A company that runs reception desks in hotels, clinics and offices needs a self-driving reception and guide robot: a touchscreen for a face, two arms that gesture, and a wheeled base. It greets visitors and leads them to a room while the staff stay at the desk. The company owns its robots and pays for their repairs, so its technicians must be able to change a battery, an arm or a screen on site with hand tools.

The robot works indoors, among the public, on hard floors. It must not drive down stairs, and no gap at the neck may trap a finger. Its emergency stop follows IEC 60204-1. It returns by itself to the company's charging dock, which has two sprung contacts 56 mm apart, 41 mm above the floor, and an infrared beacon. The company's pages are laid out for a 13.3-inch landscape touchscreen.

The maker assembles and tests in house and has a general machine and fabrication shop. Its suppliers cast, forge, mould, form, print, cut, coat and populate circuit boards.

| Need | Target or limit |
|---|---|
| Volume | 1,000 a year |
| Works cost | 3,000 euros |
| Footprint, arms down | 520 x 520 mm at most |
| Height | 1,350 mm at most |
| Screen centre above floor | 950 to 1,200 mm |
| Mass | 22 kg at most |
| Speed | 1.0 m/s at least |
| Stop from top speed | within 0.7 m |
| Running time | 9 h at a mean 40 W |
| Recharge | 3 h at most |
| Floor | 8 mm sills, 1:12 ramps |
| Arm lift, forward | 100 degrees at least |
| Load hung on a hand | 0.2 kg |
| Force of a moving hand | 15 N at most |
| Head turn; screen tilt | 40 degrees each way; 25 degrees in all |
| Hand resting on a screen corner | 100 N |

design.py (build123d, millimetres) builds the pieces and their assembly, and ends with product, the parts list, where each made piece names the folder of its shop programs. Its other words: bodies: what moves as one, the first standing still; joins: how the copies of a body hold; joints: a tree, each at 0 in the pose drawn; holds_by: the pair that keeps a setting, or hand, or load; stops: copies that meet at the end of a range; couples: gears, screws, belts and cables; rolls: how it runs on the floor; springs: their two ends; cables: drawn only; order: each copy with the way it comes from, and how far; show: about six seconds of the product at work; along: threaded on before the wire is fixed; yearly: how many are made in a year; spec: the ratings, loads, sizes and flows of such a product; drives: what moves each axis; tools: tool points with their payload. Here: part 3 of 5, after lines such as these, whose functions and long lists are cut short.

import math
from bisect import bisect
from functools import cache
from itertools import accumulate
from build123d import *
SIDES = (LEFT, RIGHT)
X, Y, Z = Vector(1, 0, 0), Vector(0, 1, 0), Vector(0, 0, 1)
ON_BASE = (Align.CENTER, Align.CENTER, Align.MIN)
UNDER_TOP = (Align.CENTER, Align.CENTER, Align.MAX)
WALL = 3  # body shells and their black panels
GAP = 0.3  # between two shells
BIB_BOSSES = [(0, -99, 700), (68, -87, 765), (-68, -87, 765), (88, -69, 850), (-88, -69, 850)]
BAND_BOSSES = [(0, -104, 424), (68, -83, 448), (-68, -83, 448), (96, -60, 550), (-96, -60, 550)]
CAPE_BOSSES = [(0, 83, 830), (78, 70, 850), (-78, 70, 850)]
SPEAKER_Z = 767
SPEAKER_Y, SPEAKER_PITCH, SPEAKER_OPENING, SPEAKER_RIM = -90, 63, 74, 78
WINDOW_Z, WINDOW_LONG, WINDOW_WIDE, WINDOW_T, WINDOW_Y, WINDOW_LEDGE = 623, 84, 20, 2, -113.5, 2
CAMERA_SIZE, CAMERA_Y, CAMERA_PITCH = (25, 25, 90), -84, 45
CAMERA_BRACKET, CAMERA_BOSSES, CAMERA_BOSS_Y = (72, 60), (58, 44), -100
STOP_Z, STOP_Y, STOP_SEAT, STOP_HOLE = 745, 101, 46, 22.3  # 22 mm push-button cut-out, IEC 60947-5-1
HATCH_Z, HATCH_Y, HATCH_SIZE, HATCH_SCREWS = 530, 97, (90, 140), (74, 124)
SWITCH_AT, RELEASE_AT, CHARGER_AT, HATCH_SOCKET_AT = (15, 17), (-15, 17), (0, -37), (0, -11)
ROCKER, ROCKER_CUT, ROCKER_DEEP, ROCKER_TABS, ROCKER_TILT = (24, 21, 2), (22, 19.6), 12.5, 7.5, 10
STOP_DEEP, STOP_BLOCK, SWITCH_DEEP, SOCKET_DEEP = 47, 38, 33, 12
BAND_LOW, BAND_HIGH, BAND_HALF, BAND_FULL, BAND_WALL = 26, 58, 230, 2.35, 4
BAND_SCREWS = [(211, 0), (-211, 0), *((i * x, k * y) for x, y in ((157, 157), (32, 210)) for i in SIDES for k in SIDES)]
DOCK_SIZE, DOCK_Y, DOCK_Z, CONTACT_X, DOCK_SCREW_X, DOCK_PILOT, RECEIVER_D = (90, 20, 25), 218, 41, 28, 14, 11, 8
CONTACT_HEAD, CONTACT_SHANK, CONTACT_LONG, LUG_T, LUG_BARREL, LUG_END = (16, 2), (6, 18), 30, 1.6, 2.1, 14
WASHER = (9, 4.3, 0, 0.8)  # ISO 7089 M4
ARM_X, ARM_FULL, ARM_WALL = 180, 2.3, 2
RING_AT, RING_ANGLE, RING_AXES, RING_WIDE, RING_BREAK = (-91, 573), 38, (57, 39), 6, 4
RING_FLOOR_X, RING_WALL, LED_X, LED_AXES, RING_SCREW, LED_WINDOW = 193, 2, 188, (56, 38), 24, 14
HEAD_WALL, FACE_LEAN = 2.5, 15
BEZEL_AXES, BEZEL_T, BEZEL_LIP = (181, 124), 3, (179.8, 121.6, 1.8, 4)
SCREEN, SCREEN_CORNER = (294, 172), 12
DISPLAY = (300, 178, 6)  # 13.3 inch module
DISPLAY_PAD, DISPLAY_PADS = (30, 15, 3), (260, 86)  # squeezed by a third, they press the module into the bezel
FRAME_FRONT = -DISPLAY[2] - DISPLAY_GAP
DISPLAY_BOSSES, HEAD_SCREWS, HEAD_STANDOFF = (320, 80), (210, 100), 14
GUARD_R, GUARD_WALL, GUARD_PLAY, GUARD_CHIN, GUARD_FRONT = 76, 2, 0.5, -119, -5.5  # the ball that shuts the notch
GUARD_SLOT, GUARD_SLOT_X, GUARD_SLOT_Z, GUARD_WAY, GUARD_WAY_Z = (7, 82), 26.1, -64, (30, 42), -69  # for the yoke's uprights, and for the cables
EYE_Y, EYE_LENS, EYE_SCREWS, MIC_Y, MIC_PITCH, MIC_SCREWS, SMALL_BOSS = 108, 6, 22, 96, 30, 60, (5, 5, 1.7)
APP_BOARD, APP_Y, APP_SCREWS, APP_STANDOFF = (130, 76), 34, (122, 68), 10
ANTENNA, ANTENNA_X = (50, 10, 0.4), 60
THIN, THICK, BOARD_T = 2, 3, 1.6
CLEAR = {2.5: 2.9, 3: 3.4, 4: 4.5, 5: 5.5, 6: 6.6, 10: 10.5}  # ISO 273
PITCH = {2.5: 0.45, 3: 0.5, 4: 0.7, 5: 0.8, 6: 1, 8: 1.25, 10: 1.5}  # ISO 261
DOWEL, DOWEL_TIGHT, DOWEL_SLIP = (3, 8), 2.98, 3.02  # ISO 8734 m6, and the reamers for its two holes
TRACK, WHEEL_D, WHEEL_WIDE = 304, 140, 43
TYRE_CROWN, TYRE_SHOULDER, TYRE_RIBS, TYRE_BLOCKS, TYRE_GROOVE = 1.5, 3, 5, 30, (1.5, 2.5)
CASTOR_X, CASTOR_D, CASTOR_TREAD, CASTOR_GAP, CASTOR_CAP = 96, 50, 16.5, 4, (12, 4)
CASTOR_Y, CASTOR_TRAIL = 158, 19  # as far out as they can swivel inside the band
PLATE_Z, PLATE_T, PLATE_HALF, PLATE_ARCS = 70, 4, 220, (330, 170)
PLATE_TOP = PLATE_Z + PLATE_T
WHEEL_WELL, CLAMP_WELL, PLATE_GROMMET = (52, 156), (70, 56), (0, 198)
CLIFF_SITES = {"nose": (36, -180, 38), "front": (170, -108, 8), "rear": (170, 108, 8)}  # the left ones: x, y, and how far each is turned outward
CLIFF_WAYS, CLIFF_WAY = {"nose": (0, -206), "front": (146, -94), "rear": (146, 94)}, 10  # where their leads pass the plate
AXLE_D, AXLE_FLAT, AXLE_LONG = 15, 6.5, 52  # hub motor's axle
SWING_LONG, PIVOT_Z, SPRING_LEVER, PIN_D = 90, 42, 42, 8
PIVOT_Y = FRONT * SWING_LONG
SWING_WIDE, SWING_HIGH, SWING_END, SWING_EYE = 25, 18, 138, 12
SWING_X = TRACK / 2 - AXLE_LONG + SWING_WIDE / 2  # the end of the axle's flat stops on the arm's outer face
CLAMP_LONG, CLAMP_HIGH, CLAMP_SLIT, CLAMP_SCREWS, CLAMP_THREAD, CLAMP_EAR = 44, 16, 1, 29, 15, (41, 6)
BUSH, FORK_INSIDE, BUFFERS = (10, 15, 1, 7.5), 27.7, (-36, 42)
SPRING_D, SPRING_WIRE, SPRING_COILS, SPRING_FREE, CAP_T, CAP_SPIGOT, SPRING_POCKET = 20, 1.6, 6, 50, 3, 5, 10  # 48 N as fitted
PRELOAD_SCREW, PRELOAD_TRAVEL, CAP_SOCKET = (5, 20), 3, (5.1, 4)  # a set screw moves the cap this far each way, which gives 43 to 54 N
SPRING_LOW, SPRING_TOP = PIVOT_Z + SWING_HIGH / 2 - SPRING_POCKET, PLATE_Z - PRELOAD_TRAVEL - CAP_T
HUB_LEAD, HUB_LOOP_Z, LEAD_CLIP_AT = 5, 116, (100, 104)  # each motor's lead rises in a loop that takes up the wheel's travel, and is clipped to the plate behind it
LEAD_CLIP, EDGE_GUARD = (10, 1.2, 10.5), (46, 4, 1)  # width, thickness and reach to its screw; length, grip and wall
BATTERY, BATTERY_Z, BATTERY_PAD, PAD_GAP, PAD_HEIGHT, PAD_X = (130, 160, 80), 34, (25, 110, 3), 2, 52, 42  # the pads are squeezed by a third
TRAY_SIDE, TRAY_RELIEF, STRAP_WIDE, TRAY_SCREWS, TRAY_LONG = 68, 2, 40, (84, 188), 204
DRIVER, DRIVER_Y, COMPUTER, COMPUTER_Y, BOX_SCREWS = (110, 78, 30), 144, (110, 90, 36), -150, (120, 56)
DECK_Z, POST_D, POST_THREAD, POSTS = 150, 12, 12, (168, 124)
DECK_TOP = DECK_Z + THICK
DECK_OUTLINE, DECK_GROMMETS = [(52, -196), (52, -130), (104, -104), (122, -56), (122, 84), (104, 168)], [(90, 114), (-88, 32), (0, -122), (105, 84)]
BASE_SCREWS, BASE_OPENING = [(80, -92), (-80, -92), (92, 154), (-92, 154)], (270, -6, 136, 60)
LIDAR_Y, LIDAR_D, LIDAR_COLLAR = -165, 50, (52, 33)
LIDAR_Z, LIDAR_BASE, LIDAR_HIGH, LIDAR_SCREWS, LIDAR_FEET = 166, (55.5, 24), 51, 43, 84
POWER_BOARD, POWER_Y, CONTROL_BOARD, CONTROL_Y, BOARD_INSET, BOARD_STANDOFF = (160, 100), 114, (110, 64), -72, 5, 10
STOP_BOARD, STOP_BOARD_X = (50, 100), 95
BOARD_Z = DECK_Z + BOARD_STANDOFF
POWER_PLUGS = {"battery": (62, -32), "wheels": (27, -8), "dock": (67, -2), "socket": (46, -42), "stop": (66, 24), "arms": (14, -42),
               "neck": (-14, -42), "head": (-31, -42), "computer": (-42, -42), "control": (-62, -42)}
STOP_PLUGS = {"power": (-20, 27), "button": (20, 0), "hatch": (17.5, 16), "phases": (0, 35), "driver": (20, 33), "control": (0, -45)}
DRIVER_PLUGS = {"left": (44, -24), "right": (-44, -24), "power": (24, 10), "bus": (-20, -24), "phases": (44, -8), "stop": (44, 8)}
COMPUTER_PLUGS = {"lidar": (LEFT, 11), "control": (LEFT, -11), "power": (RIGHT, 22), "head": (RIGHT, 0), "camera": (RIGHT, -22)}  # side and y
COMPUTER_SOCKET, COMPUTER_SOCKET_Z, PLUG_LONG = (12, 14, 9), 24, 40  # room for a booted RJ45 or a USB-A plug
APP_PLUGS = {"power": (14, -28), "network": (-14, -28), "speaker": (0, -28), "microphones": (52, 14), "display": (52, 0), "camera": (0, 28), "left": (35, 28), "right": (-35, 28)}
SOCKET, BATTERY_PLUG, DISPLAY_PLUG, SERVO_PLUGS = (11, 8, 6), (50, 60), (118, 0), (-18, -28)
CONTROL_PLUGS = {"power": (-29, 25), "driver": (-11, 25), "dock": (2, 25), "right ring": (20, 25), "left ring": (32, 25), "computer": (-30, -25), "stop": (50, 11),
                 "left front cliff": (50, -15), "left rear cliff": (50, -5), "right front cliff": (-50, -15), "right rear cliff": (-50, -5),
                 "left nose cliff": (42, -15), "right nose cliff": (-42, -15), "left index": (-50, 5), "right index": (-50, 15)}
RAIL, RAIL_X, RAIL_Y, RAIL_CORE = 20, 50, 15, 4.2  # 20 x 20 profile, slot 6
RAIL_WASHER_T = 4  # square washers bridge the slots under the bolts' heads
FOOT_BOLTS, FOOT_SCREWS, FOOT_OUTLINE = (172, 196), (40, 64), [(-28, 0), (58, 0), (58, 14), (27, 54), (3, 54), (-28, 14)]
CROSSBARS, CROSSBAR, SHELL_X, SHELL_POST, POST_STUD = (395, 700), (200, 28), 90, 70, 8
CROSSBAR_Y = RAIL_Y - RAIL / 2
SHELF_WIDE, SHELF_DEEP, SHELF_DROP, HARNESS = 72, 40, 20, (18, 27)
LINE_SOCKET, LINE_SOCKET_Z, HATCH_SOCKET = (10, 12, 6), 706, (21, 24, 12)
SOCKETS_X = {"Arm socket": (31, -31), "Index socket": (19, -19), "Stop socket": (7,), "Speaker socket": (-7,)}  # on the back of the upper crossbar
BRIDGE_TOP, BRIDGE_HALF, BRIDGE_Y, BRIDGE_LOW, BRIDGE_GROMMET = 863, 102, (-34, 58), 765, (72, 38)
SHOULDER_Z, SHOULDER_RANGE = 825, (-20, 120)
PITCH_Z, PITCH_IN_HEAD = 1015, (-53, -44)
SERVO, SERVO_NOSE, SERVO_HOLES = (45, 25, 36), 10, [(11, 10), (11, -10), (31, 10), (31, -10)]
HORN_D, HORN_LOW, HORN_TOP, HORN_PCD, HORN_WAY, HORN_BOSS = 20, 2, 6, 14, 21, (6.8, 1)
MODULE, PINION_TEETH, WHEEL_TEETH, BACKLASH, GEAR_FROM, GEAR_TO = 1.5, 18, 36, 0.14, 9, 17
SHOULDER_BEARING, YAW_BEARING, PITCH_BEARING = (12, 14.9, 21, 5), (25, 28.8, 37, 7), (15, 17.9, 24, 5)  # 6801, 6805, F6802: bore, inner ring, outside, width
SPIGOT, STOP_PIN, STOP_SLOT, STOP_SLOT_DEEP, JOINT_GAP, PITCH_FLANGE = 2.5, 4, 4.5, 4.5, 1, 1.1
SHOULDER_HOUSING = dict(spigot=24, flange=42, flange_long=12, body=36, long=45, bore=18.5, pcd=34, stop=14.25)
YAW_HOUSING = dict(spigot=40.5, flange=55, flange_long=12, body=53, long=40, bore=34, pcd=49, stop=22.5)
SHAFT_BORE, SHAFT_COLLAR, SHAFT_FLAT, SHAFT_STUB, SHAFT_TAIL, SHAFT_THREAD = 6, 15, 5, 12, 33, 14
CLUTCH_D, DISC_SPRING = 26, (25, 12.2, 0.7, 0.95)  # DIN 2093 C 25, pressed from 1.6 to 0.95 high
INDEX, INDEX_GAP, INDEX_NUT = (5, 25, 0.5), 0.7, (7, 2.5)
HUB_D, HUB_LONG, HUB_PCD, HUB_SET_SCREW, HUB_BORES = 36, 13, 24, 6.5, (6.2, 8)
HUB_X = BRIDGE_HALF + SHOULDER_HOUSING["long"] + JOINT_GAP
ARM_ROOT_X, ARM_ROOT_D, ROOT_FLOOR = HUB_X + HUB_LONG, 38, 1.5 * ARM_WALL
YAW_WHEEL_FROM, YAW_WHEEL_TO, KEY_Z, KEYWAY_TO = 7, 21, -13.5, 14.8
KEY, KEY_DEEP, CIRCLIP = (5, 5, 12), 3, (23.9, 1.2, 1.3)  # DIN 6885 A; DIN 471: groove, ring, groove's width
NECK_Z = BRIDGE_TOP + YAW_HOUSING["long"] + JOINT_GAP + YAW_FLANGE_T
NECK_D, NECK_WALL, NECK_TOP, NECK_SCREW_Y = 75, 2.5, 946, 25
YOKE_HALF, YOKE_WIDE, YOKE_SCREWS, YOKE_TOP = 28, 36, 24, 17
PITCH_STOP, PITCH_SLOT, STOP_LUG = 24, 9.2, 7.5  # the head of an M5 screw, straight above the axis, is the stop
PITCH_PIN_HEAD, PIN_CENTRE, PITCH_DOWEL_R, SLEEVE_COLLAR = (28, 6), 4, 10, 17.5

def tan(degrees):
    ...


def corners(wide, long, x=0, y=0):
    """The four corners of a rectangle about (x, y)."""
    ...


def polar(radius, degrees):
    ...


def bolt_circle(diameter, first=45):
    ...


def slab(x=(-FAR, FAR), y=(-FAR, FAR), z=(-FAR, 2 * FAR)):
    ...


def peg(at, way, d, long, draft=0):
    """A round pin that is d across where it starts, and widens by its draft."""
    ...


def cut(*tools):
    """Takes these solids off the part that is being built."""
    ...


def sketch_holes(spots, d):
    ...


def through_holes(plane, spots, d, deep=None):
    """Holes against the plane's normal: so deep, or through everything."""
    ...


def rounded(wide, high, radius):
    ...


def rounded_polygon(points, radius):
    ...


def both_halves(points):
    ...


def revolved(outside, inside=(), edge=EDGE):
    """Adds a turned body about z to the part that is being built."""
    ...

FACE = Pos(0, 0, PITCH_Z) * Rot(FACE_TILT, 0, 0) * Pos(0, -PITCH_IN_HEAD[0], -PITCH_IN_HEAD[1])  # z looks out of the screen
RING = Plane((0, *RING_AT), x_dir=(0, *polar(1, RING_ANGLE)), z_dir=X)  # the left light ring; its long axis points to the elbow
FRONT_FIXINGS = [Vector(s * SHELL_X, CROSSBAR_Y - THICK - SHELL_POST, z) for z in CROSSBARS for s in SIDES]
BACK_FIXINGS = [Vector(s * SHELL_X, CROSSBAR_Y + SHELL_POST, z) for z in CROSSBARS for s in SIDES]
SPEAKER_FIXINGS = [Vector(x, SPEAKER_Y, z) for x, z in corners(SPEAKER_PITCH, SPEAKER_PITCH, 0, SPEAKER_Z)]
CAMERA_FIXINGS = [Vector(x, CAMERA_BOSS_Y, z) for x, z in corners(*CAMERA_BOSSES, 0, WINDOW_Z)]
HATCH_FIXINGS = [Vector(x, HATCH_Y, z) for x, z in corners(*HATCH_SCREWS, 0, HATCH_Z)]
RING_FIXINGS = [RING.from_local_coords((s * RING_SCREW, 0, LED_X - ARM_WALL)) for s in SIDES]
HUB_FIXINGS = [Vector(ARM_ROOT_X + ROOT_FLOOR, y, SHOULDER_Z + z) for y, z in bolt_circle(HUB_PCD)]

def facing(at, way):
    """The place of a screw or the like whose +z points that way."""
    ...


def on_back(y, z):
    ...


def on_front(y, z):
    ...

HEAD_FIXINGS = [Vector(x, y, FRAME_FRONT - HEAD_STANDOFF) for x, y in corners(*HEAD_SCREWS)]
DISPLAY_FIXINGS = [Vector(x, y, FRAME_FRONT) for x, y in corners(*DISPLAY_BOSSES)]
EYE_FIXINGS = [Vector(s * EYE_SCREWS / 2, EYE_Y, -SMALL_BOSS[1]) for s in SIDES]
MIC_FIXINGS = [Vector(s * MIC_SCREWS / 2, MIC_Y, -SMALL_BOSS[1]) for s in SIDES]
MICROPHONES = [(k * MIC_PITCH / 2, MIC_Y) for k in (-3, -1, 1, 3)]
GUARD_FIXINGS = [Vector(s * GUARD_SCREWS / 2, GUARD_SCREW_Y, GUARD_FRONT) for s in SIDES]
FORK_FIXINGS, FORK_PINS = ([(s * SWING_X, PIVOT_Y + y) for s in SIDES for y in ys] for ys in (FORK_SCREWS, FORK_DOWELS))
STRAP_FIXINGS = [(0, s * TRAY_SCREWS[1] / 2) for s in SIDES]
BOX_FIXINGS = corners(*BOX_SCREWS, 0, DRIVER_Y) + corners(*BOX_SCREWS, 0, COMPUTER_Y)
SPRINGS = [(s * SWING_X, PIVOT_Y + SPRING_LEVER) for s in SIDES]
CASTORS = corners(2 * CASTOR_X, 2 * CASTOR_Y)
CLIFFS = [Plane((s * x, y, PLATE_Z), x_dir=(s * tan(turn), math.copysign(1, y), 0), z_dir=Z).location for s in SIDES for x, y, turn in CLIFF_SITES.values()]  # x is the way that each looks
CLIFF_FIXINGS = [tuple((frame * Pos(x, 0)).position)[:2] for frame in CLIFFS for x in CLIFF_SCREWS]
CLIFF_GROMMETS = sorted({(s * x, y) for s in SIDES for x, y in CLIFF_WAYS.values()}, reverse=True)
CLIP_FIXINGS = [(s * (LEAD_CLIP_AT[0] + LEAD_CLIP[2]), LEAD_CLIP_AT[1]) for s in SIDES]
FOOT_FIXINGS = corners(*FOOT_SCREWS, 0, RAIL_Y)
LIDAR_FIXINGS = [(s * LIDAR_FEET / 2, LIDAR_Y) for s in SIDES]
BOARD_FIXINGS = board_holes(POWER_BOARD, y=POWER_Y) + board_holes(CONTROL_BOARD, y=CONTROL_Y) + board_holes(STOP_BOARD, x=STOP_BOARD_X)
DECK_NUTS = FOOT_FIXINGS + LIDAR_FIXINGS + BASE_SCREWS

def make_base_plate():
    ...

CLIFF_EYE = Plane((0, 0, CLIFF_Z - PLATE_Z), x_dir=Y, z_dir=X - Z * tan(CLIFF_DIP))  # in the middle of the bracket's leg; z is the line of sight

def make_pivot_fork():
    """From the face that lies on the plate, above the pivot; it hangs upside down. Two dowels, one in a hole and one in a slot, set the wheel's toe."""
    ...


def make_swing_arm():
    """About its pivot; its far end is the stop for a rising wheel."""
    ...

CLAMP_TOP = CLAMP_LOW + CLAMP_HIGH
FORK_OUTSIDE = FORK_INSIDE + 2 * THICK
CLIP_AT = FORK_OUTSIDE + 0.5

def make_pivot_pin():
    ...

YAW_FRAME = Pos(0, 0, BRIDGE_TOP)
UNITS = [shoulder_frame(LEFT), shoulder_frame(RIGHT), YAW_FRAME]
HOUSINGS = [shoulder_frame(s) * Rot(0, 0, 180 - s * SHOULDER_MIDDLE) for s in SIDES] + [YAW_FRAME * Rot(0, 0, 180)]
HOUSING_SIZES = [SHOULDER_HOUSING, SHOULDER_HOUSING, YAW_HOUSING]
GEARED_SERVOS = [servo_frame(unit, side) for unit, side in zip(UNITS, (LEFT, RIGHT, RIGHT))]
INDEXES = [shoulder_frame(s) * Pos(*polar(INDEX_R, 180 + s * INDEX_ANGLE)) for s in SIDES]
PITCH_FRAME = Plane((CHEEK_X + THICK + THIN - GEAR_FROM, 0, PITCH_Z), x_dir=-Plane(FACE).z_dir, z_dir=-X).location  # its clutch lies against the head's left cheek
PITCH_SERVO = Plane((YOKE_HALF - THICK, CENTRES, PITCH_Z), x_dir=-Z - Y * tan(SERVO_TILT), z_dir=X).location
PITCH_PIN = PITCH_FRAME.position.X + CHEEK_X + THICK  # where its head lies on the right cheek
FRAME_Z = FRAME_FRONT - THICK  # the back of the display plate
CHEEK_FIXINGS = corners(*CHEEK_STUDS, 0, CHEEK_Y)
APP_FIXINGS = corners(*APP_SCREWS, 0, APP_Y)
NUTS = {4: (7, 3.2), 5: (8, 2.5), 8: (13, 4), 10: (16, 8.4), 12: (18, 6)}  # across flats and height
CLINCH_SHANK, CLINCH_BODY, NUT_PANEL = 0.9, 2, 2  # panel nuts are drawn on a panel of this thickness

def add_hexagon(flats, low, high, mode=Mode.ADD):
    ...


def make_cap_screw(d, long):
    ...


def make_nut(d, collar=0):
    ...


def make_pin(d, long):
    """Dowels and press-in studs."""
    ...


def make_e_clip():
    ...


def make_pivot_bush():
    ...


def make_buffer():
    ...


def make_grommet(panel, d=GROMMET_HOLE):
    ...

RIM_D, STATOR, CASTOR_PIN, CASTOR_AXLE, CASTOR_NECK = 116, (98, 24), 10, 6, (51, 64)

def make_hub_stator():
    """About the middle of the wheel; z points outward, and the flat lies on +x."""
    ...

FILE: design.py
@cache
def make_tyre():
    half, radius, (wide, deep) = WHEEL_WIDE / 2, WHEEL_D / 2, TYRE_GROOVE
    rib = WHEEL_WIDE / TYRE_RIBS
    with BuildPart() as tyre:  # the crowned tread shows under the band: a running rib between rows of blocks
        with BuildSketch(Plane.XZ) as section:
            with BuildLine():
                crown = ThreePointArc((radius - TYRE_CROWN, -half), (radius, 0), (radius - TYRE_CROWN, half))
                Polyline(crown @ 1, (RIM_D / 2, half), (RIM_D / 2, -half), crown @ 0)
            make_face()
            fillet(section.vertices().group_by(Axis.X)[-1], TYRE_SHOULDER)
            with Locations((radius, 0)), GridLocations(0, rib, 1, TYRE_RIBS - 1):
                Rectangle(2 * deep, wide, mode=Mode.SUBTRACT)
        revolve(axis=Axis.Z)
        with Locations((0, 0, half), (0, 0, -half)), PolarLocations(radius, TYRE_BLOCKS):
            Box(1.8 * deep, wide, WHEEL_WIDE - rib, mode=Mode.SUBTRACT)
    return tyre.part


@cache
def make_castor_stem():
    """The castors stand on z = 0, about their swivel axis."""
    low, high = CASTOR_NECK
    with BuildPart() as stem:
        add_hexagon(19, high, PLATE_Z)
        add([peg((0, 0, PLATE_Z), Z, 10, 17), peg((0, 0, high), -Z, CASTOR_PIN, high - low - 2)])
    return stem.part


@cache
def make_castor_fork():
    (low, high), axle = CASTOR_NECK, (CASTOR_TRAIL, CASTOR_D / 2)
    with BuildPart() as fork:
        with BuildSketch(Plane.YZ):
            add(rounded_polygon([(-8, high - 4), (-8, low - 6), (axle[0] - 5, axle[1] - 6), (axle[0] + 14, axle[1] - 6), (axle[0] + 14, low + 3), (8, high - 4)], 4))
        extrude(amount=CASTOR_GAP / 2 - 0.3, both=True)
        revolved([(24, low, high)], edge=1)
        cut(peg((0, 0, high), -Z, CASTOR_PIN + 0.1, high - low - 1.9))
        through_holes(Plane.YZ, [axle], CASTOR_AXLE + 0.1)
    return fork.part


@cache
def make_castor_wheel():
    gap, half = CASTOR_GAP / 2, CASTOR_GAP / 2 + CASTOR_TREAD
    with BuildPart() as wheel:  # the twin treads and their hub caps show under the band
        revolved([(CASTOR_D, -half, -gap), (CASTOR_AXLE, -gap, gap), (CASTOR_D, gap, half)], edge=0)
        fillet(wheel.edges().filter_by(GeomType.CIRCLE).group_by(SortBy.RADIUS)[-1], 2)
        cut(*(peg((0, 0, s * half), -Z * s, CASTOR_D - 14, 2) for s in SIDES))
        add([peg((0, 0, s * gap), Z * s, CASTOR_CAP[0], CASTOR_TREAD + CASTOR_CAP[1]) for s in SIDES])
    return wheel.part


def add_sockets(spots, z):
    """Keyed sockets that stand on a unit's top."""
    wide, deep, high = SOCKET
    with Locations(*((x, y, z) for x, y in spots)):
        Box(wide, deep, high, align=ON_BASE)
        with Locations((0, 0, 1)):
            Box(wide - 2, deep - 2, high, align=ON_BASE, mode=Mode.SUBTRACT)
        with Locations((0, deep / 2 - 1, 2)):
            Box(2, 2, high, align=ON_BASE, mode=Mode.SUBTRACT)


def make_battery():
    with BuildPart() as pack:
        Box(*BATTERY, align=ON_BASE)
        fillet(pack.edges(), 5)
        with Locations((*BATTERY_PLUG, BATTERY[2])):
            Box(16, 9, 8, align=UNDER_TOP, mode=Mode.SUBTRACT)  # XT60 socket
    return pack.part


def finned_box(size):
    with BuildPart() as box:
        Box(*size, align=ON_BASE)
        with BuildSketch():
            RectangleRounded(BOX_SCREWS[0] + 10, BOX_SCREWS[1] + 12, 4)
            sketch_holes(corners(*BOX_SCREWS), CLEAR[4])
        extrude(amount=THIN)
        with Locations((0, 0, 7)), GridLocations(8, size[1], 13, 2):
            Box(4, 8, size[2], align=ON_BASE, mode=Mode.SUBTRACT)
    return box.part


def make_wheel_driver():
    with BuildPart() as driver:
        add(finned_box(DRIVER))
        add_sockets(DRIVER_PLUGS.values(), DRIVER[2])
    return driver.part


def make_computer():
    with BuildPart() as computer:
        add(finned_box(COMPUTER))
        with Locations(*((side * COMPUTER[0] / 2, y, COMPUTER_SOCKET_Z) for side, y in COMPUTER_PLUGS.values())):
            Box(*COMPUTER_SOCKET, mode=Mode.SUBTRACT)
    return computer.part


def make_lidar():
    wide, high = LIDAR_BASE
    with BuildPart() as lidar:  # its head shows in the slot
        with BuildSketch():
            RectangleRounded(wide, wide, 6)
        extrude(amount=high)
        Cylinder(LIDAR_COLLAR[0] / 2, LIDAR_COLLAR[1], align=ON_BASE)
        Cylinder(LIDAR_D / 2, LIDAR_HIGH, align=ON_BASE)
        fillet(lidar.edges().sort_by(Axis.Z)[-1], 2)
        cut(*(peg(at, Z, 2.5, 5) for at in corners(LIDAR_SCREWS, LIDAR_SCREWS)))
        with Locations((0, wide / 2, high / 2)):
            Box(9, 8, 5, mode=Mode.SUBTRACT)  # socket
    return lidar.part


def make_depth_camera():
    """From its back; it looks along z."""
    wide, deep, long = CAMERA_SIZE
    with BuildPart() as camera:
        extrude(rounded(wide, long, 10), deep)
        through_holes(Plane.XY.offset(deep), [(0, y) for y in (-28, -10, 14, 28)], 8, 1)
        cut(*(peg((0, s * CAMERA_PITCH / 2, 0), Z, 3, 5) for s in SIDES))
        with Locations((0, -long / 2, deep / 2)):
            Box(5, 10, 9, mode=Mode.SUBTRACT)  # USB-C socket
    return camera.part


SPEAKER_FLANGE, SPEAKER_TAGS = 0.8, (0, -30, -21)

def make_speaker():
    with BuildPart() as speaker:
        with BuildSketch():
            RectangleRounded(SPEAKER_PITCH + 8, SPEAKER_PITCH + 8, 4)
            Circle(39)
            sketch_holes(corners(SPEAKER_PITCH, SPEAKER_PITCH), 4)
        extrude(amount=SPEAKER_FLANGE)
        Cone(28, 36, 20, align=UNDER_TOP)
        Cylinder(25, 34, align=UNDER_TOP)
        with Locations((0, 0, SPEAKER_FLANGE)):
            Cone(10, 33, 17, align=UNDER_TOP, mode=Mode.SUBTRACT)
        with Locations(SPEAKER_TAGS):
            Box(10, 12, 1.5, align=ON_BASE)
    return speaker.part


@cache
def make_servo_case():
    """From the face that is screwed on; the output points along z."""
    long, wide, high = SERVO
    with BuildPart() as case:
        with Locations((long / 2 - SERVO_NOSE, 0)):
            Box(long, wide, high, align=UNDER_TOP)
        fillet(case.edges().filter_by(Axis.Z), 2)
        through_holes(Plane.XY, SERVO_HOLES, 2.5, 6)
        through_holes(Plane.XY, [(0, 0)], 6, 5)
        with Locations(*((long - SERVO_NOSE, 0, z) for z in SERVO_PLUGS)):
            Box(8, 10, 5, mode=Mode.SUBTRACT)  # the two bus sockets
    return case.part


@cache
def make_servo_horn():
    with BuildPart() as horn:
        revolved([(5.9, -4.9, HORN_LOW), (HORN_D, HORN_LOW, HORN_TOP), (HORN_BOSS[0], HORN_TOP, HORN_TOP + HORN_BOSS[1])], edge=0.3)
        through_holes(Plane.XY, bolt_circle(HORN_PCD), 3)
    return horn.part


def make_display():
    with BuildPart() as display:  # its glass shows in the bezel
        Box(*DISPLAY, align=UNDER_TOP)
        extrude(rounded(*SCREEN, SCREEN_CORNER), BEZEL_T)
        with Locations((*DISPLAY_PLUG, -DISPLAY[2])):
            Box(6, 24, 3, align=ON_BASE, mode=Mode.SUBTRACT)  # eDP and touch socket
    return display.part


def make_app_board():
    with BuildPart() as board:
        with BuildSketch():
            RectangleRounded(*APP_BOARD, 3)
            sketch_holes(corners(*APP_SCREWS), 3.2)
        extrude(amount=BOARD_T)
        Box(44, 36, 7, align=ON_BASE)  # the processor's heat sink
        with Locations((0, 0, 3)), GridLocations(5, 0, 8, 1):
            Box(3, 36, 4, align=ON_BASE, mode=Mode.SUBTRACT)
        add_sockets([(-x, y) for x, y in APP_PLUGS.values()], BOARD_T)
    return board.part


def sensor_strip(long, screws, spots, d, high):
    """A small board on two of the bezel's bosses, with what looks through the bezel toward +z."""
    with BuildPart() as strip:
        with BuildSketch():
            RectangleRounded(long, 10, 2)
            sketch_holes([(s * screws / 2, 0) for s in SIDES], 2.4)
        extrude(amount=-BOARD_T)
        with Locations(*spots):
            Cylinder(d / 2, high, align=ON_BASE)
    return strip.part


def make_face_camera():
    return sensor_strip(EYE_SCREWS + 8, EYE_SCREWS, [(0, 0)], EYE_LENS, SMALL_BOSS[1] + BEZEL_T)


def make_microphone_bar():
    return sensor_strip(3 * MIC_PITCH + 12, MIC_SCREWS, [(x, 0) for x, y in MICROPHONES], 4, SMALL_BOSS[1])


@cache
def make_antenna():
    with BuildPart() as antenna:
        Box(*ANTENNA, align=UNDER_TOP)
    return antenna.part


@cache
def make_barrel_sensor():
    """The dock receiver and the cliff sensors; they look along z."""
    with BuildPart() as sensor:
        revolved([(RECEIVER_D, 0, DOCK_SIZE[1])])
        add_hexagon(11, -3, 0)
    return sensor.part


@cache
def make_index_switch():
    """From its face."""
    with BuildPart() as switch:
        revolved([(INDEX[0], 0, INDEX[1])], edge=0.3)
    return switch.part


@cache
def make_index_nut():
    with BuildPart() as nut:
        add_hexagon(INDEX_NUT[0], 0, INDEX_NUT[1])
        Hole(INDEX[0] / 2)
    return nut.part


@cache
def make_line_socket(size, plug):
    """On its self-adhesive back; a plug goes into each end."""
    wide, long, high = size
    with BuildPart() as socket:
        Box(wide, long, high, align=ON_BASE)
        with Locations(*((0, s * long / 2, high / 2) for s in SIDES)):
            Box(plug[0], long - 4, plug[1], mode=Mode.SUBTRACT)
    return socket.part


def make_stop_body():
    """Panel parts stand on the panel's front."""
    with BuildPart() as body:
        revolved([(22, -13, 0), (29.5, 0, 11)])
        cut(peg((0, 0, 11), -Z, 18.3, 6))
    return body.part


def make_stop_head():
    with BuildPart() as head:
        revolved([(18, 10.2, 20), (40, 20, 39)], edge=0)
        fillet(head.edges().sort_by(Axis.Z)[-1], 9.5)
    return head.part


def make_stop_nut():
    with BuildPart() as nut:
        with BuildSketch(Plane.XY.offset(-NUT_PANEL)):
            Circle(14.5)
            sketch_holes([polar(14.5, 30 * k) for k in range(12)], 2.9)
            Circle(11, mode=Mode.SUBTRACT)
        extrude(amount=-6)
    return nut.part


def make_stop_contacts():
    with BuildPart() as contacts:
        with Locations((0, 0, -13)):
            Box(29.5, 29.5, 6, align=UNDER_TOP)
        with Locations((0, 0, -19)), GridLocations(10, 0, 2, 1):
            Box(9.7, STOP_BLOCK, STOP_DEEP - 19, align=UNDER_TOP)
        with Locations((0, 0, 8 - STOP_DEEP)), GridLocations(10, STOP_BLOCK, 2, 2):
            Box(4.5, 12, 4.5, mode=Mode.SUBTRACT)  # the wires go in here
    return contacts.part


def make_switch_body():
    with BuildPart() as body:
        revolved([(14, -26, -15), (16, -15, 0), (18, 0, 2)])
        cut(peg((0, 0, 2), -Z, 12.2, 5.1))
        with GridLocations(4, 0, 3, 1), Locations((0, 0, -SWITCH_DEEP)):
            Box(0.5, 2.8, SWITCH_DEEP - 26, align=ON_BASE)
    return body.part


def make_switch_button():
    with BuildPart() as button:
        revolved([(12, -0.5, 2.3)], edge=0.2)
    return button.part


ROCKER_PIVOT = Plane.YZ.shift_origin((0, 0, ROCKER[2] / 2))


def make_release_body():
    wide, long = (side - GAP for side in ROCKER_CUT)
    with BuildPart() as body:
        Box(*ROCKER, align=ON_BASE)
        Box(wide, long, ROCKER_DEEP, align=UNDER_TOP)
        with BuildSketch(Plane.YZ):  # barbs that snap behind the panel
            Polygon(*both_halves([(long / 2 - 0.1, -9), (long / 2 + 0.7, -WALL)]), align=None)
        extrude(amount=5, both=True)
        Box(wide - 2.4, long - 2.4, 9, mode=Mode.SUBTRACT)
        with Locations(ROCKER_PIVOT):
            Cylinder(0.65, wide - 0.5, mode=Mode.SUBTRACT)
        with Locations((0, 0, -ROCKER_DEEP)), GridLocations(11, 7, 2, 2):
            Box(4.8, 0.8, ROCKER_TABS, align=UNDER_TOP)
    return body.part


def make_release_rocker():
    """Drawn with the brake on."""
    half, radius = (side / 2 - 1.6 for side in ROCKER_CUT)
    with BuildPart() as rocker:
        with BuildSketch(ROCKER_PIVOT):
            Circle(radius)
            Polygon((0, 1.3), *both_halves([(-radius, 1.3 + radius * tan(ROCKER_TILT)), (-radius, -2)]), align=None, rotation=-ROCKER_TILT, mode=Mode.INTERSECT)
        extrude(amount=half, both=True)
        with Locations(ROCKER_PIVOT):
            Cylinder(0.6, ROCKER_CUT[0] - 0.9)
    return rocker.part


def make_charge_socket():
    """GX16, from the panel's back."""
    with BuildPart() as socket:
        revolved([(16, -7.5, -2.5), (19, -2.5, 0), (16, 0, 11.5)], edge=0.4)
        cut(peg((0, 0, 11.5), -Z, 13.2, 10.5), slab((-1.1, 1.1), (0, 7.2), (1, 12)))
        add([peg((s * 3.8, 0, -SOCKET_DEEP), Z, 2, 21.5) for s in SIDES])
    return socket.part


# ---------------------------------------------------------------- where each copy stands; left ones come first

HERE, FLIP = Location(), Rot(180, 0, 0)


def up(spots, z):
    return [Pos(x, y, z) for x, y in spots]


def down(spots, z):
    return [Pos(x, y, z) * FLIP for x, y in spots]


def on(frames, *places):
    return [frame * place for frame in frames for place in places]


def toward(way, spots, by=0):
    """Places that look this way, so far beyond the spots."""
    return [facing(Vector(at) + way * by, way) for at in spots]


def sideways(x, *spots, way=1):
    """Places at (y, z) on either side, which look outward or inward."""
    return [facing((s * x, y, z), X * s * way) for s in SIDES for y, z in spots]


def on_arms(spots, by, way):
    return [place for s in SIDES for place in sideways(spots[0].X + by, *((at.Y, at.Z) for at in spots), way=way)[::s][:len(spots)]]


CENTRE = [(0, 0)]
SWINGS = [Pos(s * SWING_X, PIVOT_Y, PIVOT_Z) for s in SIDES]
WHEELS = [Plane((s * TRACK / 2, 0, WHEEL_D / 2), x_dir=-Z, z_dir=X * s).location for s in SIDES]
PIVOTS = [Plane((s * (SWING_X + FORK_OUTSIDE / 2), PIVOT_Y, PIVOT_Z), x_dir=Z, z_dir=-X * s).location for s in SIDES]
LEAD_CLIPS = [Plane((s * LEAD_CLIP_AT[0], LEAD_CLIP_AT[1], PLATE_TOP), x_dir=X * s, z_dir=Z).location for s in SIDES]
CLIFF_EYES = on(CLIFFS, CLIFF_EYE.location)
TRAY_PADS = [*up([(s * PAD_X, 0) for s in SIDES], BATTERY_Z - PAD_GAP),
             *(Plane(Z * PAD_HEIGHT + way * (side / 2 + PAD_GAP), x_dir=Z, z_dir=-way).location for side, axis in zip(BATTERY, (X, Y)) for way in (axis, -axis))]
RAIL_BOLTS = [Plane((s * (RAIL_X + RAIL / 2), RAIL_Y, z), x_dir=Z, z_dir=X * s).location for s in SIDES for z in FOOT_BOLTS]
RAILS = [(s * RAIL_X, RAIL_Y) for s in SIDES]
BARS = [Pos(0, CROSSBAR_Y, z) for z in CROSSBARS]
BAR_FIXINGS = [(s * RAIL_X, CROSSBAR_Y, z) for z in CROSSBARS for s in SIDES]
BAR_BOLTS = [Plane(Vector(at) + Y * RAIL, x_dir=Z, z_dir=Y).location for at in BAR_FIXINGS]
CONTACTS = [Plane((s * CONTACT_X, DOCK_Y - DOCK_SIZE[1] / 2, DOCK_Z), x_dir=-X * s, z_dir=-Y).location for s in SIDES]
LUGS = on(CONTACTS, Pos(0, 0, WASHER[3] + NUTS[4][1]))  # between two nuts, so that no plastic lies in the clamp
SHOULDERS, CLUTCHES, SERVOS = UNITS[:2], UNITS[:2] + [PITCH_FRAME], GEARED_SERVOS + [PITCH_SERVO]
SHOULDER_SEATS = [Pos(0, 0, -SPIGOT), Pos(0, 0, SHOULDER_HOUSING["long"] - SHOULDER_BEARING[3])]
YAW_SEATS = [Pos(0, 0, -SPIGOT), Pos(0, 0, YAW_HOUSING["long"] - YAW_BEARING[3])]
HUBS = on(SHOULDERS, Pos(0, 0, HUB_X - BRIDGE_HALF))
CLUTCH_NUTS = on(CLUTCHES, *down(CENTRE, -GEAR_TO - THIN - DISC_SPRING[3]))
PITCH_SEATS = sideways(YOKE_HALF + PITCH_FLANGE, (0, PITCH_Z), way=-1)
RINGS = [Plane((s * LED_X, *RING_AT), x_dir=RING.x_dir, z_dir=X * s).location for s in SIDES]
APP = FACE * Pos(0, APP_Y, FRAME_FRONT - APP_STANDOFF) * Rot(0, 180, 0)
SPEAKER = on_front(SPEAKER_Y + SPEAKER_FLANGE, SPEAKER_Z).location
CAMERA = on_front(CAMERA_Y, WINDOW_Z).location
STOP, HATCH = on_back(STOP_Y, STOP_Z).location, on_back(HATCH_Y, HATCH_Z).location
SWITCH, RELEASE, CHARGER = HATCH * Pos(*SWITCH_AT, WALL), HATCH * Pos(*RELEASE_AT, WALL), HATCH * Pos(*CHARGER_AT)

PLACES = {
    "Base plate": [Pos(0, 0, PLATE_Z)],
    "Plate grommet": up([PLATE_GROMMET], PLATE_TOP),
    "Castor stem": up(CASTORS, 0),
    "Castor fork": up(CASTORS, 0),
    "Castor wheel": on(up(CASTORS, 0), facing((0, CASTOR_TRAIL, CASTOR_D / 2), X)),
    "Castor nut": up(CASTORS, PLATE_TOP),
    "Pivot fork": on(up([(s * SWING_X, PIVOT_Y) for s in SIDES], PLATE_Z), Rot(0, 180, 0)),
    "Fork screw": down(FORK_FIXINGS, PLATE_Z - THICK),
    "Fork dowel": down(FORK_PINS, PLATE_TOP),
    "Buffer": [place for s in SIDES for place in down([(s * SWING_X, BUFFERS[0])], PLATE_TOP) + up([(s * SWING_X, BUFFERS[1])], PLATE_Z)],
    "Swing arm": SWINGS,
    "Pivot bush": on(SWINGS, *sideways(SWING_WIDE / 2, (0, 0))),
    "Pivot pin": PIVOTS,
    "Pivot clip": on(PIVOTS, Pos(0, 0, CLIP_AT + 0.03)),
    "Hub stator": WHEELS,
    "Hub rotor": WHEELS,
    "Tyre": WHEELS,
    "Axle clamp": up([(s * SWING_X, 0) for s in SIDES], WHEEL_D / 2),
    "Clamp screw": up(corners(2 * SWING_X, CLAMP_SCREWS), WHEEL_D / 2 + CLAMP_TOP),
    "Spring screw": up(SPRINGS, SPRING_TOP + CAP_T - CAP_SOCKET[1] + PRELOAD_SCREW[1]),
    "Spring nut": up(SPRINGS, PLATE_TOP),
    "Wheel spring": up(SPRINGS, SPRING_LOW),
    "Spring cap": up(SPRINGS, SPRING_TOP),
    "Edge guard": [Plane((s * (SWING_X - CLAMP_WELL[0] / 2), 0, PLATE_Z + PLATE_T / 2), x_dir=X * s, z_dir=Z).location for s in SIDES],
    "Lead clip": LEAD_CLIPS,
    "Clip washer": up(CLIP_FIXINGS, PLATE_TOP + 2 * LEAD_CLIP[1]),
    "Clip screw": up(CLIP_FIXINGS, PLATE_TOP + 2 * LEAD_CLIP[1] + WASHER[3]),
    "Battery tray": [Pos(0, 0, PLATE_Z)],
    "Tray screw": down(corners(*TRAY_SCREWS), PLATE_Z - THIN),
    "Battery": [Pos(0, 0, BATTERY_Z)],
    "Battery pad": down(CENTRE, BATTERY_Z + BATTERY[2] + PAD_GAP) + TRAY_PADS,
    "Battery strap": [Pos(0, 0, PLATE_TOP)],
    "Strap screw": up(STRAP_FIXINGS, PLATE_TOP + THIN),
    "Wheel driver": [Pos(0, DRIVER_Y, PLATE_TOP)],
    "Navigation computer": [Pos(0, COMPUTER_Y, PLATE_TOP)],
    "Box screw": up(BOX_FIXINGS, PLATE_TOP + THIN),
    "Bottom band": [HERE],
    "Band screw": up(BAND_SCREWS, PLATE_TOP),
    "Dock block": [Pos(0, DOCK_Y, DOCK_Z)],
    "Dock screw": up([(s * DOCK_SCREW_X, DOCK_Y) for s in SIDES], BAND_HIGH),
    "Dock contact": on(CONTACTS, Pos(0, 0, -DOCK_SIZE[1]) * FLIP),
    "Contact washer": CONTACTS,
    "Contact nut": on(CONTACTS, Pos(0, 0, WASHER[3])),
    "Ring terminal": LUGS,
    "Terminal nut": on(LUGS, Pos(0, 0, LUG_T)),
    "Dock receiver": [facing((0, DOCK_Y - DOCK_SIZE[1] / 2, DOCK_Z), Y)],
    "Cliff bracket": CLIFFS,
    "Cliff screw": down(CLIFF_FIXINGS, PLATE_Z - THIN),
    "Cliff sensor": on(CLIFF_EYES, Pos(0, 0, -THIN / 2)),
    "Cliff nut": on(CLIFF_EYES, Pos(0, 0, THIN / 2)),
    "Cliff grommet": up(CLIFF_GROMMETS, PLATE_TOP),
    "Deck post": up(corners(*POSTS), PLATE_TOP),
    "Post screw": down(corners(*POSTS), PLATE_Z),
    "Deck": [Pos(0, 0, DECK_Z)],
    "Deck screw": up(corners(*POSTS), DECK_TOP),
    "Deck nut": down(DECK_NUTS, DECK_Z),
    "Deck grommet": up(DECK_GROMMETS, DECK_TOP),
    "Board standoff": up(BOARD_FIXINGS, DECK_Z),
    "Power board": [Pos(0, POWER_Y, BOARD_Z)],
    "Control board": [Pos(0, CONTROL_Y, BOARD_Z)],
    "Stop board": [Pos(STOP_BOARD_X, 0, BOARD_Z)],
    "Board screw": up(BOARD_FIXINGS, BOARD_Z + BOARD_T),
    "Lidar bracket": [Pos(0, LIDAR_Y, DECK_TOP)],
    "Lidar": [Pos(0, LIDAR_Y, LIDAR_Z)],
    "Lidar screw": down(corners(LIDAR_SCREWS, LIDAR_SCREWS, 0, LIDAR_Y), LIDAR_Z - THIN),
    "Lidar bracket screw": up(LIDAR_FIXINGS, DECK_TOP + THIN),
    "Base shell": [HERE],
    "Base screw": up(BASE_SCREWS, DECK_TOP + WALL),
    "Spine foot": [Pos(0, 0, DECK_TOP)],
    "Foot nut": sideways(RAIL_X - RAIL / 2 - THICK, *((RAIL_Y, z) for z in FOOT_BOLTS), way=-1),
    "Foot screw": up(FOOT_FIXINGS, DECK_TOP + THICK),
    "Spine rail": up(RAILS, DECK_TOP),
    "Rail end screw": down(RAILS, DECK_Z),
    "Rail washer": RAIL_BOLTS + BAR_BOLTS,
    "Rail bolt": on(RAIL_BOLTS, Pos(0, 0, RAIL_WASHER_T)),
    "Crossbar": BARS,
    "Crossbar nut": toward(-Y, BAR_FIXINGS, THICK),
    "Crossbar grommet": on(BARS, *up([(s * HARNESS[0], HARNESS[1] - CROSSBAR_Y) for s in SIDES], -SHELF_DROP)),
    "Crossbar bolt": on(BAR_BOLTS, Pos(0, 0, RAIL_WASHER_T)),
    **{name: on([on_back(CROSSBAR_Y, LINE_SOCKET_Z).location], *(Pos(-x, 0) for x in xs)) for name, xs in SOCKETS_X.items()},
    "Bridge": [HERE],
    "Bridge grommet": up([BRIDGE_GROMMET], BRIDGE_TOP),
    "Bridge screw": up(RAILS, BRIDGE_TOP),
    "Servo case": SERVOS,
    "Servo horn": SERVOS,
    "Servo screw": on(SERVOS, *up(SERVO_HOLES, THICK)),
    "Pinion": SERVOS,
    "Pinion screw": on(SERVOS, *up(bolt_circle(HORN_PCD), GEAR_TO)),
    "Shoulder housing": HOUSINGS[:2],
    "Yaw housing": HOUSINGS[2:],
    "Housing screw": [housing * place for housing, size in zip(HOUSINGS, HOUSING_SIZES) for place in down(bolt_circle(size["pcd"]), -THICK)],
    "Shoulder outer ring": on(SHOULDERS, *SHOULDER_SEATS),
    "Shoulder inner ring": on(SHOULDERS, *SHOULDER_SEATS),
    "Bearing spacer": on(SHOULDERS, Pos(0, 0, SHOULDER_BEARING[3] - SPIGOT)),
    "Shoulder shaft": SHOULDERS,
    "Clutch spacer": on(SHOULDERS, Pos(0, 0, THIN - GEAR_FROM)),
    "Clutch plate": on(CLUTCHES, Pos(0, 0, -GEAR_FROM), Pos(0, 0, -GEAR_TO - THIN)),
    "Shoulder wheel": CLUTCHES,
    "Disc spring": on(CLUTCHES, *down(CENTRE, -GEAR_TO - THIN)),
    "Clutch nut": CLUTCH_NUTS,
    "Clutch lock nut": on(CLUTCH_NUTS, Pos(0, 0, NUTS[12][1])),
    "Index switch": on(INDEXES, Pos(0, 0, THIN + INDEX_GAP - GEAR_FROM)),
    "Index nut": on(INDEXES, HERE, *down(CENTRE, -THICK)),
    "Arm hub": HUBS,
    "Hub set screw": on(HUBS, facing((SHAFT_FLAT + 12, 0, HUB_SET_SCREW), X)),
    "Shoulder stop pin": on(HUBS, *down([(-SHOULDER_HOUSING["stop"], 0)], HUB_LONG)),
    "Hub screw": on_arms(HUB_FIXINGS, HUB_BORES[1] - HUB_LONG - ROOT_FLOOR, -1),
    "Hub insert": on_arms(HUB_FIXINGS, 0, -1),
    "Light insert": on_arms(RING_FIXINGS, 0, 1),
    "LED board": RINGS,
    "Light screw": on_arms(RING_FIXINGS, RING_FLOOR_X + RING_WALL - LED_X + ARM_WALL, 1),
    "Yaw outer ring": on([YAW_FRAME], *YAW_SEATS),
    "Yaw inner ring": on([YAW_FRAME], *YAW_SEATS),
    "Yaw shaft": [YAW_FRAME],
    "Yaw stop pin": down([(-YAW_HOUSING["stop"], 0)], NECK_Z),
    "Yaw spacer": [YAW_FRAME * Pos(0, 0, -YAW_WHEEL_FROM)],
    "Yaw key": [Plane((YAW_BEARING[0] / 2 - KEY_DEEP, 0, BRIDGE_TOP + KEY_Z), x_dir=Z, z_dir=X).location],
    "Yaw wheel": [YAW_FRAME],
    "Yaw circlip": down(CENTRE, BRIDGE_TOP - YAW_WHEEL_TO),
    "Neck sleeve": up(CENTRE, NECK_Z),
    "Sleeve screw": up([(0, s * NECK_SCREW_Y) for s in SIDES], NECK_Z + NECK_WALL),
    "Servo upright": up(CENTRE, PITCH_Z),
    "Bearing upright": up(CENTRE, PITCH_Z),
    "Yoke screw": up(corners(YOKE_SCREWS, YOKE_SCREWS), NECK_Z + THICK),
    "Pitch outer ring": PITCH_SEATS,
    "Pitch inner ring": PITCH_SEATS,
    "Pitch sleeve": sideways(0, (0, PITCH_Z)),
    "Pitch pin": [PITCH_FRAME],
    "Pitch dowel": [PITCH_FRAME * Pos(-PITCH_DOWEL_R, 0, PITCH_PIN - THIN)],
    "Pitch stop nut": [facing((THICK - YOKE_HALF, 0, PITCH_Z + PITCH_STOP), X)],
    "Pitch stop screw": [facing((-YOKE_HALF, 0, PITCH_Z + PITCH_STOP), -X)],
    "Pitch bracket": [FACE],
    "Bracket stud": on([FACE], *down(CHEEK_FIXINGS, FRAME_FRONT)),
    "Bracket nut": on([FACE], *down(CHEEK_FIXINGS, FRAME_Z - THICK)),
    "Display plate": [FACE * Pos(0, 0, FRAME_Z)],
    "Display pad": on([FACE], *up(corners(*DISPLAY_PADS), FRAME_FRONT)),
    "Display screw": on([FACE], *toward(-Z, DISPLAY_FIXINGS, THICK)),
    "Display": [FACE],
    "Bezel": [FACE],
    "Face camera": [FACE * Pos(0, EYE_Y, -SMALL_BOSS[1])],
    "Microphone bar": [FACE * Pos(0, MIC_Y, -SMALL_BOSS[1])],
    "Sensor screw": on([FACE], *toward(-Z, EYE_FIXINGS + MIC_FIXINGS, BOARD_T)),
    "Antenna": on([FACE], *up([(s * ANTENNA_X, EYE_Y) for s in SIDES], 0)),
    "Application standoff": on([FACE], *down(APP_FIXINGS, FRAME_FRONT)),
    "Application board": [APP],
    "Application screw": on([APP], *up(corners(*APP_SCREWS), BOARD_T)),
    "Head standoff": on([FACE], *toward(-Z, HEAD_FIXINGS, -HEAD_STANDOFF)),
    "Neck guard": [FACE],
    "Guard screw": on([FACE], *toward(-Z, GUARD_FIXINGS, GUARD_WALL)),
    "Head shell": [FACE],
    "Head screw": on([FACE], *toward(-Z, HEAD_FIXINGS, HEAD_WALL)),
    "Front panel screw": toward(Y, BIB_BOSSES + BAND_BOSSES, WALL),
    "Chest window": [on_front(WINDOW_Y, WINDOW_Z).location],
    "Speaker": [SPEAKER],
    "Speaker screw": toward(Y, SPEAKER_FIXINGS, SPEAKER_FLANGE),
    "Depth camera": [CAMERA],
    "Camera bracket": [on_back(CAMERA_BOSS_Y, WINDOW_Z).location],
    "Camera screw": on([CAMERA], *down([(0, s * CAMERA_PITCH / 2) for s in SIDES], -THIN)),
    "Camera bracket screw": toward(Y, CAMERA_FIXINGS, THIN),
    "Shell insert": toward(Y, FRONT_FIXINGS),
    "Front post": toward(Y, FRONT_FIXINGS),
    "Back post": toward(Y, BACK_FIXINGS, -SHELL_POST),
    "Back screw": toward(Y, BACK_FIXINGS, WALL),
    "Cape screw": toward(-Y, CAPE_BOSSES, WALL),
    "Stop body": [STOP],
    "Stop head": [STOP],
    "Stop nut": [STOP * Pos(0, 0, NUT_PANEL - WALL)],
    "Stop contacts": [STOP],
    "Hatch": [HATCH],
    "Hatch screw": toward(Y, HATCH_FIXINGS, WALL),
    "Switch body": [SWITCH],
    "Switch button": [SWITCH],
    "Switch nut": [SWITCH * Pos(0, 0, NUT_PANEL - WALL)],
    "Charge socket": [CHARGER],
    "Socket nut": [CHARGER * Pos(0, 0, WALL - NUT_PANEL)],
    "Release body": [RELEASE],
    "Release rocker": [RELEASE],
    "Hatch socket": [HATCH * Pos(*HATCH_SOCKET_AT) * FLIP * Rot(0, 0, 90)],
}
PLACES |= {name: [HERE] for name in ("Front shell", "Back shell", "Bib", "V band", "Cape")}
PLACES |= {f"{hand} {name}": [HERE] for hand in ("Left", "Right") for name in ("inner arm", "outer arm", "light ring", "light disc")}

# ---------------------------------------------------------------- words for the product's lists

HANDS = ("Left", "Right")
BEND = 3.3  # a cable's radius, in diameters


def xyz(vector):
    return [round(v, 3) for v in Vector(vector)]


def spot(frame, *local):
    return (frame * Pos(*local)).position


def copies(*names, share=(0, 1)):
    """The copies of these pieces; share (k, n) takes the k-th of n equal parts of each."""
    k, n = share
    return [f"{name}-{i + 1}" for name in names for i in range(len(PLACES[name])) if i * n // len(PLACES[name]) == k]


def made(material, finish, *names):
    return {name: {"folder": name.lower().replace(" ", "_"), "material": material, "finish": finish} for name in names}


def standard(designation, *names):
    return {name: {"bought": designation} for name in names}


def unit(name, material, finish, grams, *threads, **more):
    return {"bought": name, "material": material, "finish": finish, "grams": grams, **({"threads": list(threads)} if threads else {}), **more}


def thread(d, z0, z1, at=(0, 0), male=False, pitch=None):
    return {"male": male, "d": d, "pitch": pitch or PITCH[d], "from": [*at, z0], "to": [*at, z1]}

def joined(kind, host, *names):
    """Joins each copy to its own copy of the host."""
    count = len(PLACES[host])
    return [[copy, f"{host}-{k + 1}", kind] for k in range(count) for copy in copies(*names, share=(k, count))]


def hinge(name, on_body, at, axis, travel=None, **more):
    return {"name": name, "type": "hinge", "on": on_body, "moves": name, "at": xyz(at), "axis": xyz(axis), **({"range": list(travel)} if travel else {}), **more}


def put(name, way=1, travel=30, share=(0, 1), along_with=()):
    """Steps that bring a piece's copies in: from a direction, or from the upper (1) or the lower (-1) end of their own z."""
    steps = {}
    for copy in copies(name, share=share):
        number = int(copy.rsplit("-", 1)[1])
        side = way if isinstance(way, Vector) else Plane(PLACES[name][number - 1]).z_dir * way
        steps.setdefault(tuple(xyz(side)), []).extend([copy, *(f"{other}-{number}" for other in along_with)])
    return [{"put": group, "from": list(side), "travel": travel} for side, group in steps.items()]


def screw_in(*names, share=(0, 1)):
    return [step for name in names for step in put(name, share=share, travel=35)]


def group(name, way, travel, *steps):
    """Builds a group on the bench, and brings it in."""
    return [{"group": name, "steps": list(steps)}, {"put": ["@" + name], "from": xyz(way), "travel": travel}]


def lead(d, colour, *way):
    """A cable round these corners. A name among them says on which body those after it lie."""
    body, points = "frame", []
    for item in way:
        body = item if isinstance(item, str) else body
        points += [] if isinstance(item, str) else [(body, Vector(item))]
    runs = [(b[1] - a[1]).normalized() for a, b in zip(points, points[1:])]
    through = [(*points[0], runs[0])]
    for (body, corner), before, after in zip(points[1:], runs, runs[1:]):
        reach = BEND * d * tan(before.get_angle(after) / 2)
        through += [(body, corner - before * reach, before), (body, corner + after * reach, after)] if reach > 0.1 else [(body, corner, after)]
    return {"d": d, "finish": f"{colour} rubber", "through": [[body, xyz(at), xyz(run)] for body, at, run in through + [(*points[-1], runs[-1])]]}


def pair(d, apart, *way):
    """A red and a black wire side by side; apart is the direction in which they lie next to each other."""
    return [lead(d, colour, *(item if isinstance(item, str) else Vector(item) + apart * (s * d / 2) for item in way)) for s, colour in zip(SIDES, ("red", "black"))]


def plugged(frame, at, z, rise):
    """The end of a cable in a socket that looks along the frame's z, and the corner above it."""
    return [spot(frame, *at, z), spot(frame, *at, z + rise)]


def power_plug(name, rise=22, pin=0):
    x, y = POWER_PLUGS[name]
    return plugged(PLACES["Power board"][0], (x + pin, y), BOARD_T, rise)


def control_plug(name, rise=20):
    return plugged(PLACES["Control board"][0], CONTROL_PLUGS[name], BOARD_T, rise)


def driver_plug(name, rise=25):
    return plugged(PLACES["Wheel driver"][0], DRIVER_PLUGS[name], DRIVER[2] + 1, rise)


def stop_plug(name, rise=20):
    return plugged(PLACES["Stop board"][0], STOP_PLUGS[name], BOARD_T, rise)


def computer_plug(name, high):
    """Straight out of the computer's side for the length of a plug, then up to this height."""
    side, y = COMPUTER_PLUGS[name]
    inside, outside = (spot(PLACES["Navigation computer"][0], side * (COMPUTER[0] / 2 + by), y, COMPUTER_SOCKET_Z) for by in (-COMPUTER_SOCKET[0] / 2, PLUG_LONG + 17))
    return [inside, outside, (outside.X, outside.Y, high)]


def line_plug(name, end, rise, k=0):
    """The lower (-1) or the upper (1) end of a socket on the crossbar."""
    return [spot(PLACES[f"{name} socket"][k], 0, end * (2 + by), LINE_SOCKET[2] / 2) for by in (0, rise)]


def hatch_plug(end, pin, deep):
    """The harness's (1) or the hatch's own (-1) end of its socket, and from there so far into the body."""
    socket, high = PLACES["Hatch socket"][0], HATCH_SOCKET[2] / 2
    return [spot(socket, pin, end * y, z) for y, z in ((2, high), (26, high), (26, deep))]


def hatch_tail(part, tags, pin):
    """From the tags of a switch or of the charge socket to the hatch's plug."""
    return [*hatch_plug(-1, pin, tags + 14), *plugged(part, (0, 0), -tags, -14)[::-1]]


def app_plug(name, rise=20):
    x, y = APP_PLUGS[name]
    return plugged(APP, (-x, y), BOARD_T + 1, rise)


def servo_plug(number, socket, rise=20):
    end = SERVO[0] - SERVO_NOSE - 4
    return [spot(SERVOS[number], end + by, 0, SERVO_PLUGS[socket]) for by in (0, rise)]


def lane(centre, degrees, *heights, radius=4.2):
    """A cable's own place in a grommet or a bore that it shares."""
    x, y = polar(radius, degrees)
    return [(centre[0] + x, centre[1] + y, z) for z in heights]


def through_neck(degrees, x, low):
    """Up the yaw shaft, through the guard, and past the pitch axis in front of its sleeves."""
    return [*lane((0, 0), degrees, low), "neck", *lane((0, 0), degrees, NECK_Z + 8), "head", spot(FACE, x / 2, GUARD_CHIN - 3, GUARD_WAY_Z), spot(FACE, x, -95, -36), spot(FACE, x, -45, -24)]


def to_light(k):
    side = SIDES[k]
    return [*line_plug("Arm", 1, 30, k), (SOCKETS_X["Arm socket"][k], 0, SHOULDER_Z), f"{HANDS[k].lower()} shoulder", (side * ARM_X, 0, SHOULDER_Z), (side * ARM_X, -12, 720),
            (side * (LED_X - 20), -100, 610), (side * (LED_X - 20), *RING_AT), (side * LED_X, *RING_AT)]


def to_index(k):
    """From its socket round the bridge's cheek."""
    side, tail = SIDES[k], spot(PLACES["Index switch"][k], 0, 0, INDEX[1])
    return [*line_plug("Index", 1, 34, k), (tail.X + side * 9, tail.Y, BRIDGE_LOW - 15), tail + X * side * 9, tail]


def from_hub(k):
    """Out of the axle and straight up through the plate, then back in a loop to its clip."""
    side, (x, y), rise, low = SIDES[k], LEAD_CLIP_AT, TRACK / 2 - AXLE_LONG - BEND * HUB_LEAD, PLATE_TOP + LEAD_CLIP[1] + HUB_LEAD / 2
    return [f"{HANDS[k].lower()} swing", spot(WHEELS[k], 0, 0, 10 - AXLE_LONG), (side * rise, 0, WHEEL_D / 2), (side * rise, 0, HUB_LOOP_Z), "frame",
            (side * x, y - 54, HUB_LOOP_Z), (side * x, y - 18, low), (side * x, y + 22, low), (side * x, y + 22, UNDER_DECK - 14)]


def from_cliff(k, site):
    """From a cliff sensor's tail up through the plate."""
    side, (x, y) = SIDES[k], CLIFF_WAYS[site]
    tail, corner = plugged(PLACES["Cliff sensor"][k * len(CLIFF_SITES) + list(CLIFF_SITES).index(site)], (0, 0), -3, -16)
    return [tail, corner, *((side * (x + 1.5), y, z) for z in (corner.Z, UNDER_DECK - 11))]


def cliff_sensor(k):
    own = (k, len(CLIFFS))
    return group(f"cliff sensor {k + 1}", -Z, 40, *put("Cliff bracket", share=own), *put("Cliff sensor", -1, 45, own), *put("Cliff nut", 1, 45, own))


def suspension(k):
    side = (k, 2)
    return group(f"{HANDS[k].lower()} suspension", -Z, 60, *put("Swing arm", Z, share=side), *put("Pivot bush", share=side))


def bearings(joint, share, way, travel=15):
    return put(f"{joint} outer ring", way, travel, share, along_with=(f"{joint} inner ring",))


def pinion(k):
    return [*screw_in("Servo screw", share=(k, 4)), *put("Pinion", 1, 20, (k, 4)), *screw_in("Pinion screw", share=(k, 4))]


def geared_servo(k):
    return [*put("Servo case", -1, 20, (k, 4), along_with=("Servo horn",)), *pinion(k)]


def clutch(k):
    own = (k, 3)
    return [*put("Clutch plate", -1, share=(2 * k, 6)), *put("Shoulder wheel", -1, share=own), *put("Clutch plate", -1, share=(2 * k + 1, 6)),
            *put("Disc spring", share=own), *put("Clutch nut", share=own), *put("Clutch lock nut", share=own)]


def shoulder(k):
    side, out = (k, 2), X * SIDES[k]
    spindle = [*put("Shoulder housing", share=side), *bearings("Shoulder", (2 * k + 1, 4), 1), *put("Shoulder shaft", 1, 90, side), *put("Bearing spacer", -1, 80, side), *bearings("Shoulder", (2 * k, 4), -1, 40)]
    return [*group(f"{HANDS[k].lower()} spindle", out, 40, *spindle), *put("Housing screw", 1, 45, (k, 3)), *put("Index switch", share=side), *put("Index nut", 1, 25, side), *geared_servo(k),
            *put("Clutch spacer", -1, 40, side), *clutch(k)]


def whole_arm(k):
    side, hand, out = (k, 2), HANDS[k], X * SIDES[k]
    outer = group(f"{hand.lower()} outer half", out, 60, *put(f"{hand} outer arm"), *put("Hub insert", 1, 10, side))
    steps = [*put(f"{hand} inner arm"), *put("Light insert", 1, 10, side), *outer, *put("LED board", 1, 40, side), *put(f"{hand} light ring", out, 40), *screw_in("Light screw", share=side),
             *put(f"{hand} light disc", out), *group(f"{hand.lower()} hub", -out, 20, *put("Arm hub", share=side), *put("Shoulder stop pin", share=side)), *screw_in("Hub screw", share=side)]
    return [*group(f"{hand.lower()} arm", out, 40, *steps), *put("Hub set screw", share=side)]


if __name__ == "__main__":
    assembly = Compound(children=[
        PLACES["Base plate"][0] * make_base_plate(),  # Base plate-1
        PLACES["Plate grommet"][0] * make_grommet(PLATE_T),  # Plate grommet-1
        *[place * make_castor_stem() for place in PLACES["Castor stem"]],  # Castor stem
        *[place * make_castor_fork() for place in PLACES["Castor fork"]],  # Castor fork
        *[place * make_castor_wheel() for place in PLACES["Castor wheel"]],  # Castor wheel
        *[place * make_nut(10, collar=3) for place in PLACES["Castor nut"]],  # Castor nut
        *[place * make_pivot_fork() for place in PLACES["Pivot fork"]],  # Pivot fork
        *[place * make_cap_screw(4, 8) for place in PLACES["Fork screw"]],  # Fork screw
        *[place * make_pin(*DOWEL) for place in PLACES["Fork dowel"]],  # Fork dowel
        *[place * make_buffer() for place in PLACES["Buffer"]],  # Buffer
        *[place * make_swing_arm() for place in PLACES["Swing arm"]],  # Swing arm
        *[place * make_pivot_bush() for place in PLACES["Pivot bush"]],  # Pivot bush
        *[place * make_pivot_pin() for place in PLACES["Pivot pin"]],  # Pivot pin
        *[place * make_e_clip() for place in PLACES["Pivot clip"]],  # Pivot clip
        *[place * make_hub_stator() for place in PLACES["Hub stator"]],  # Hub stator
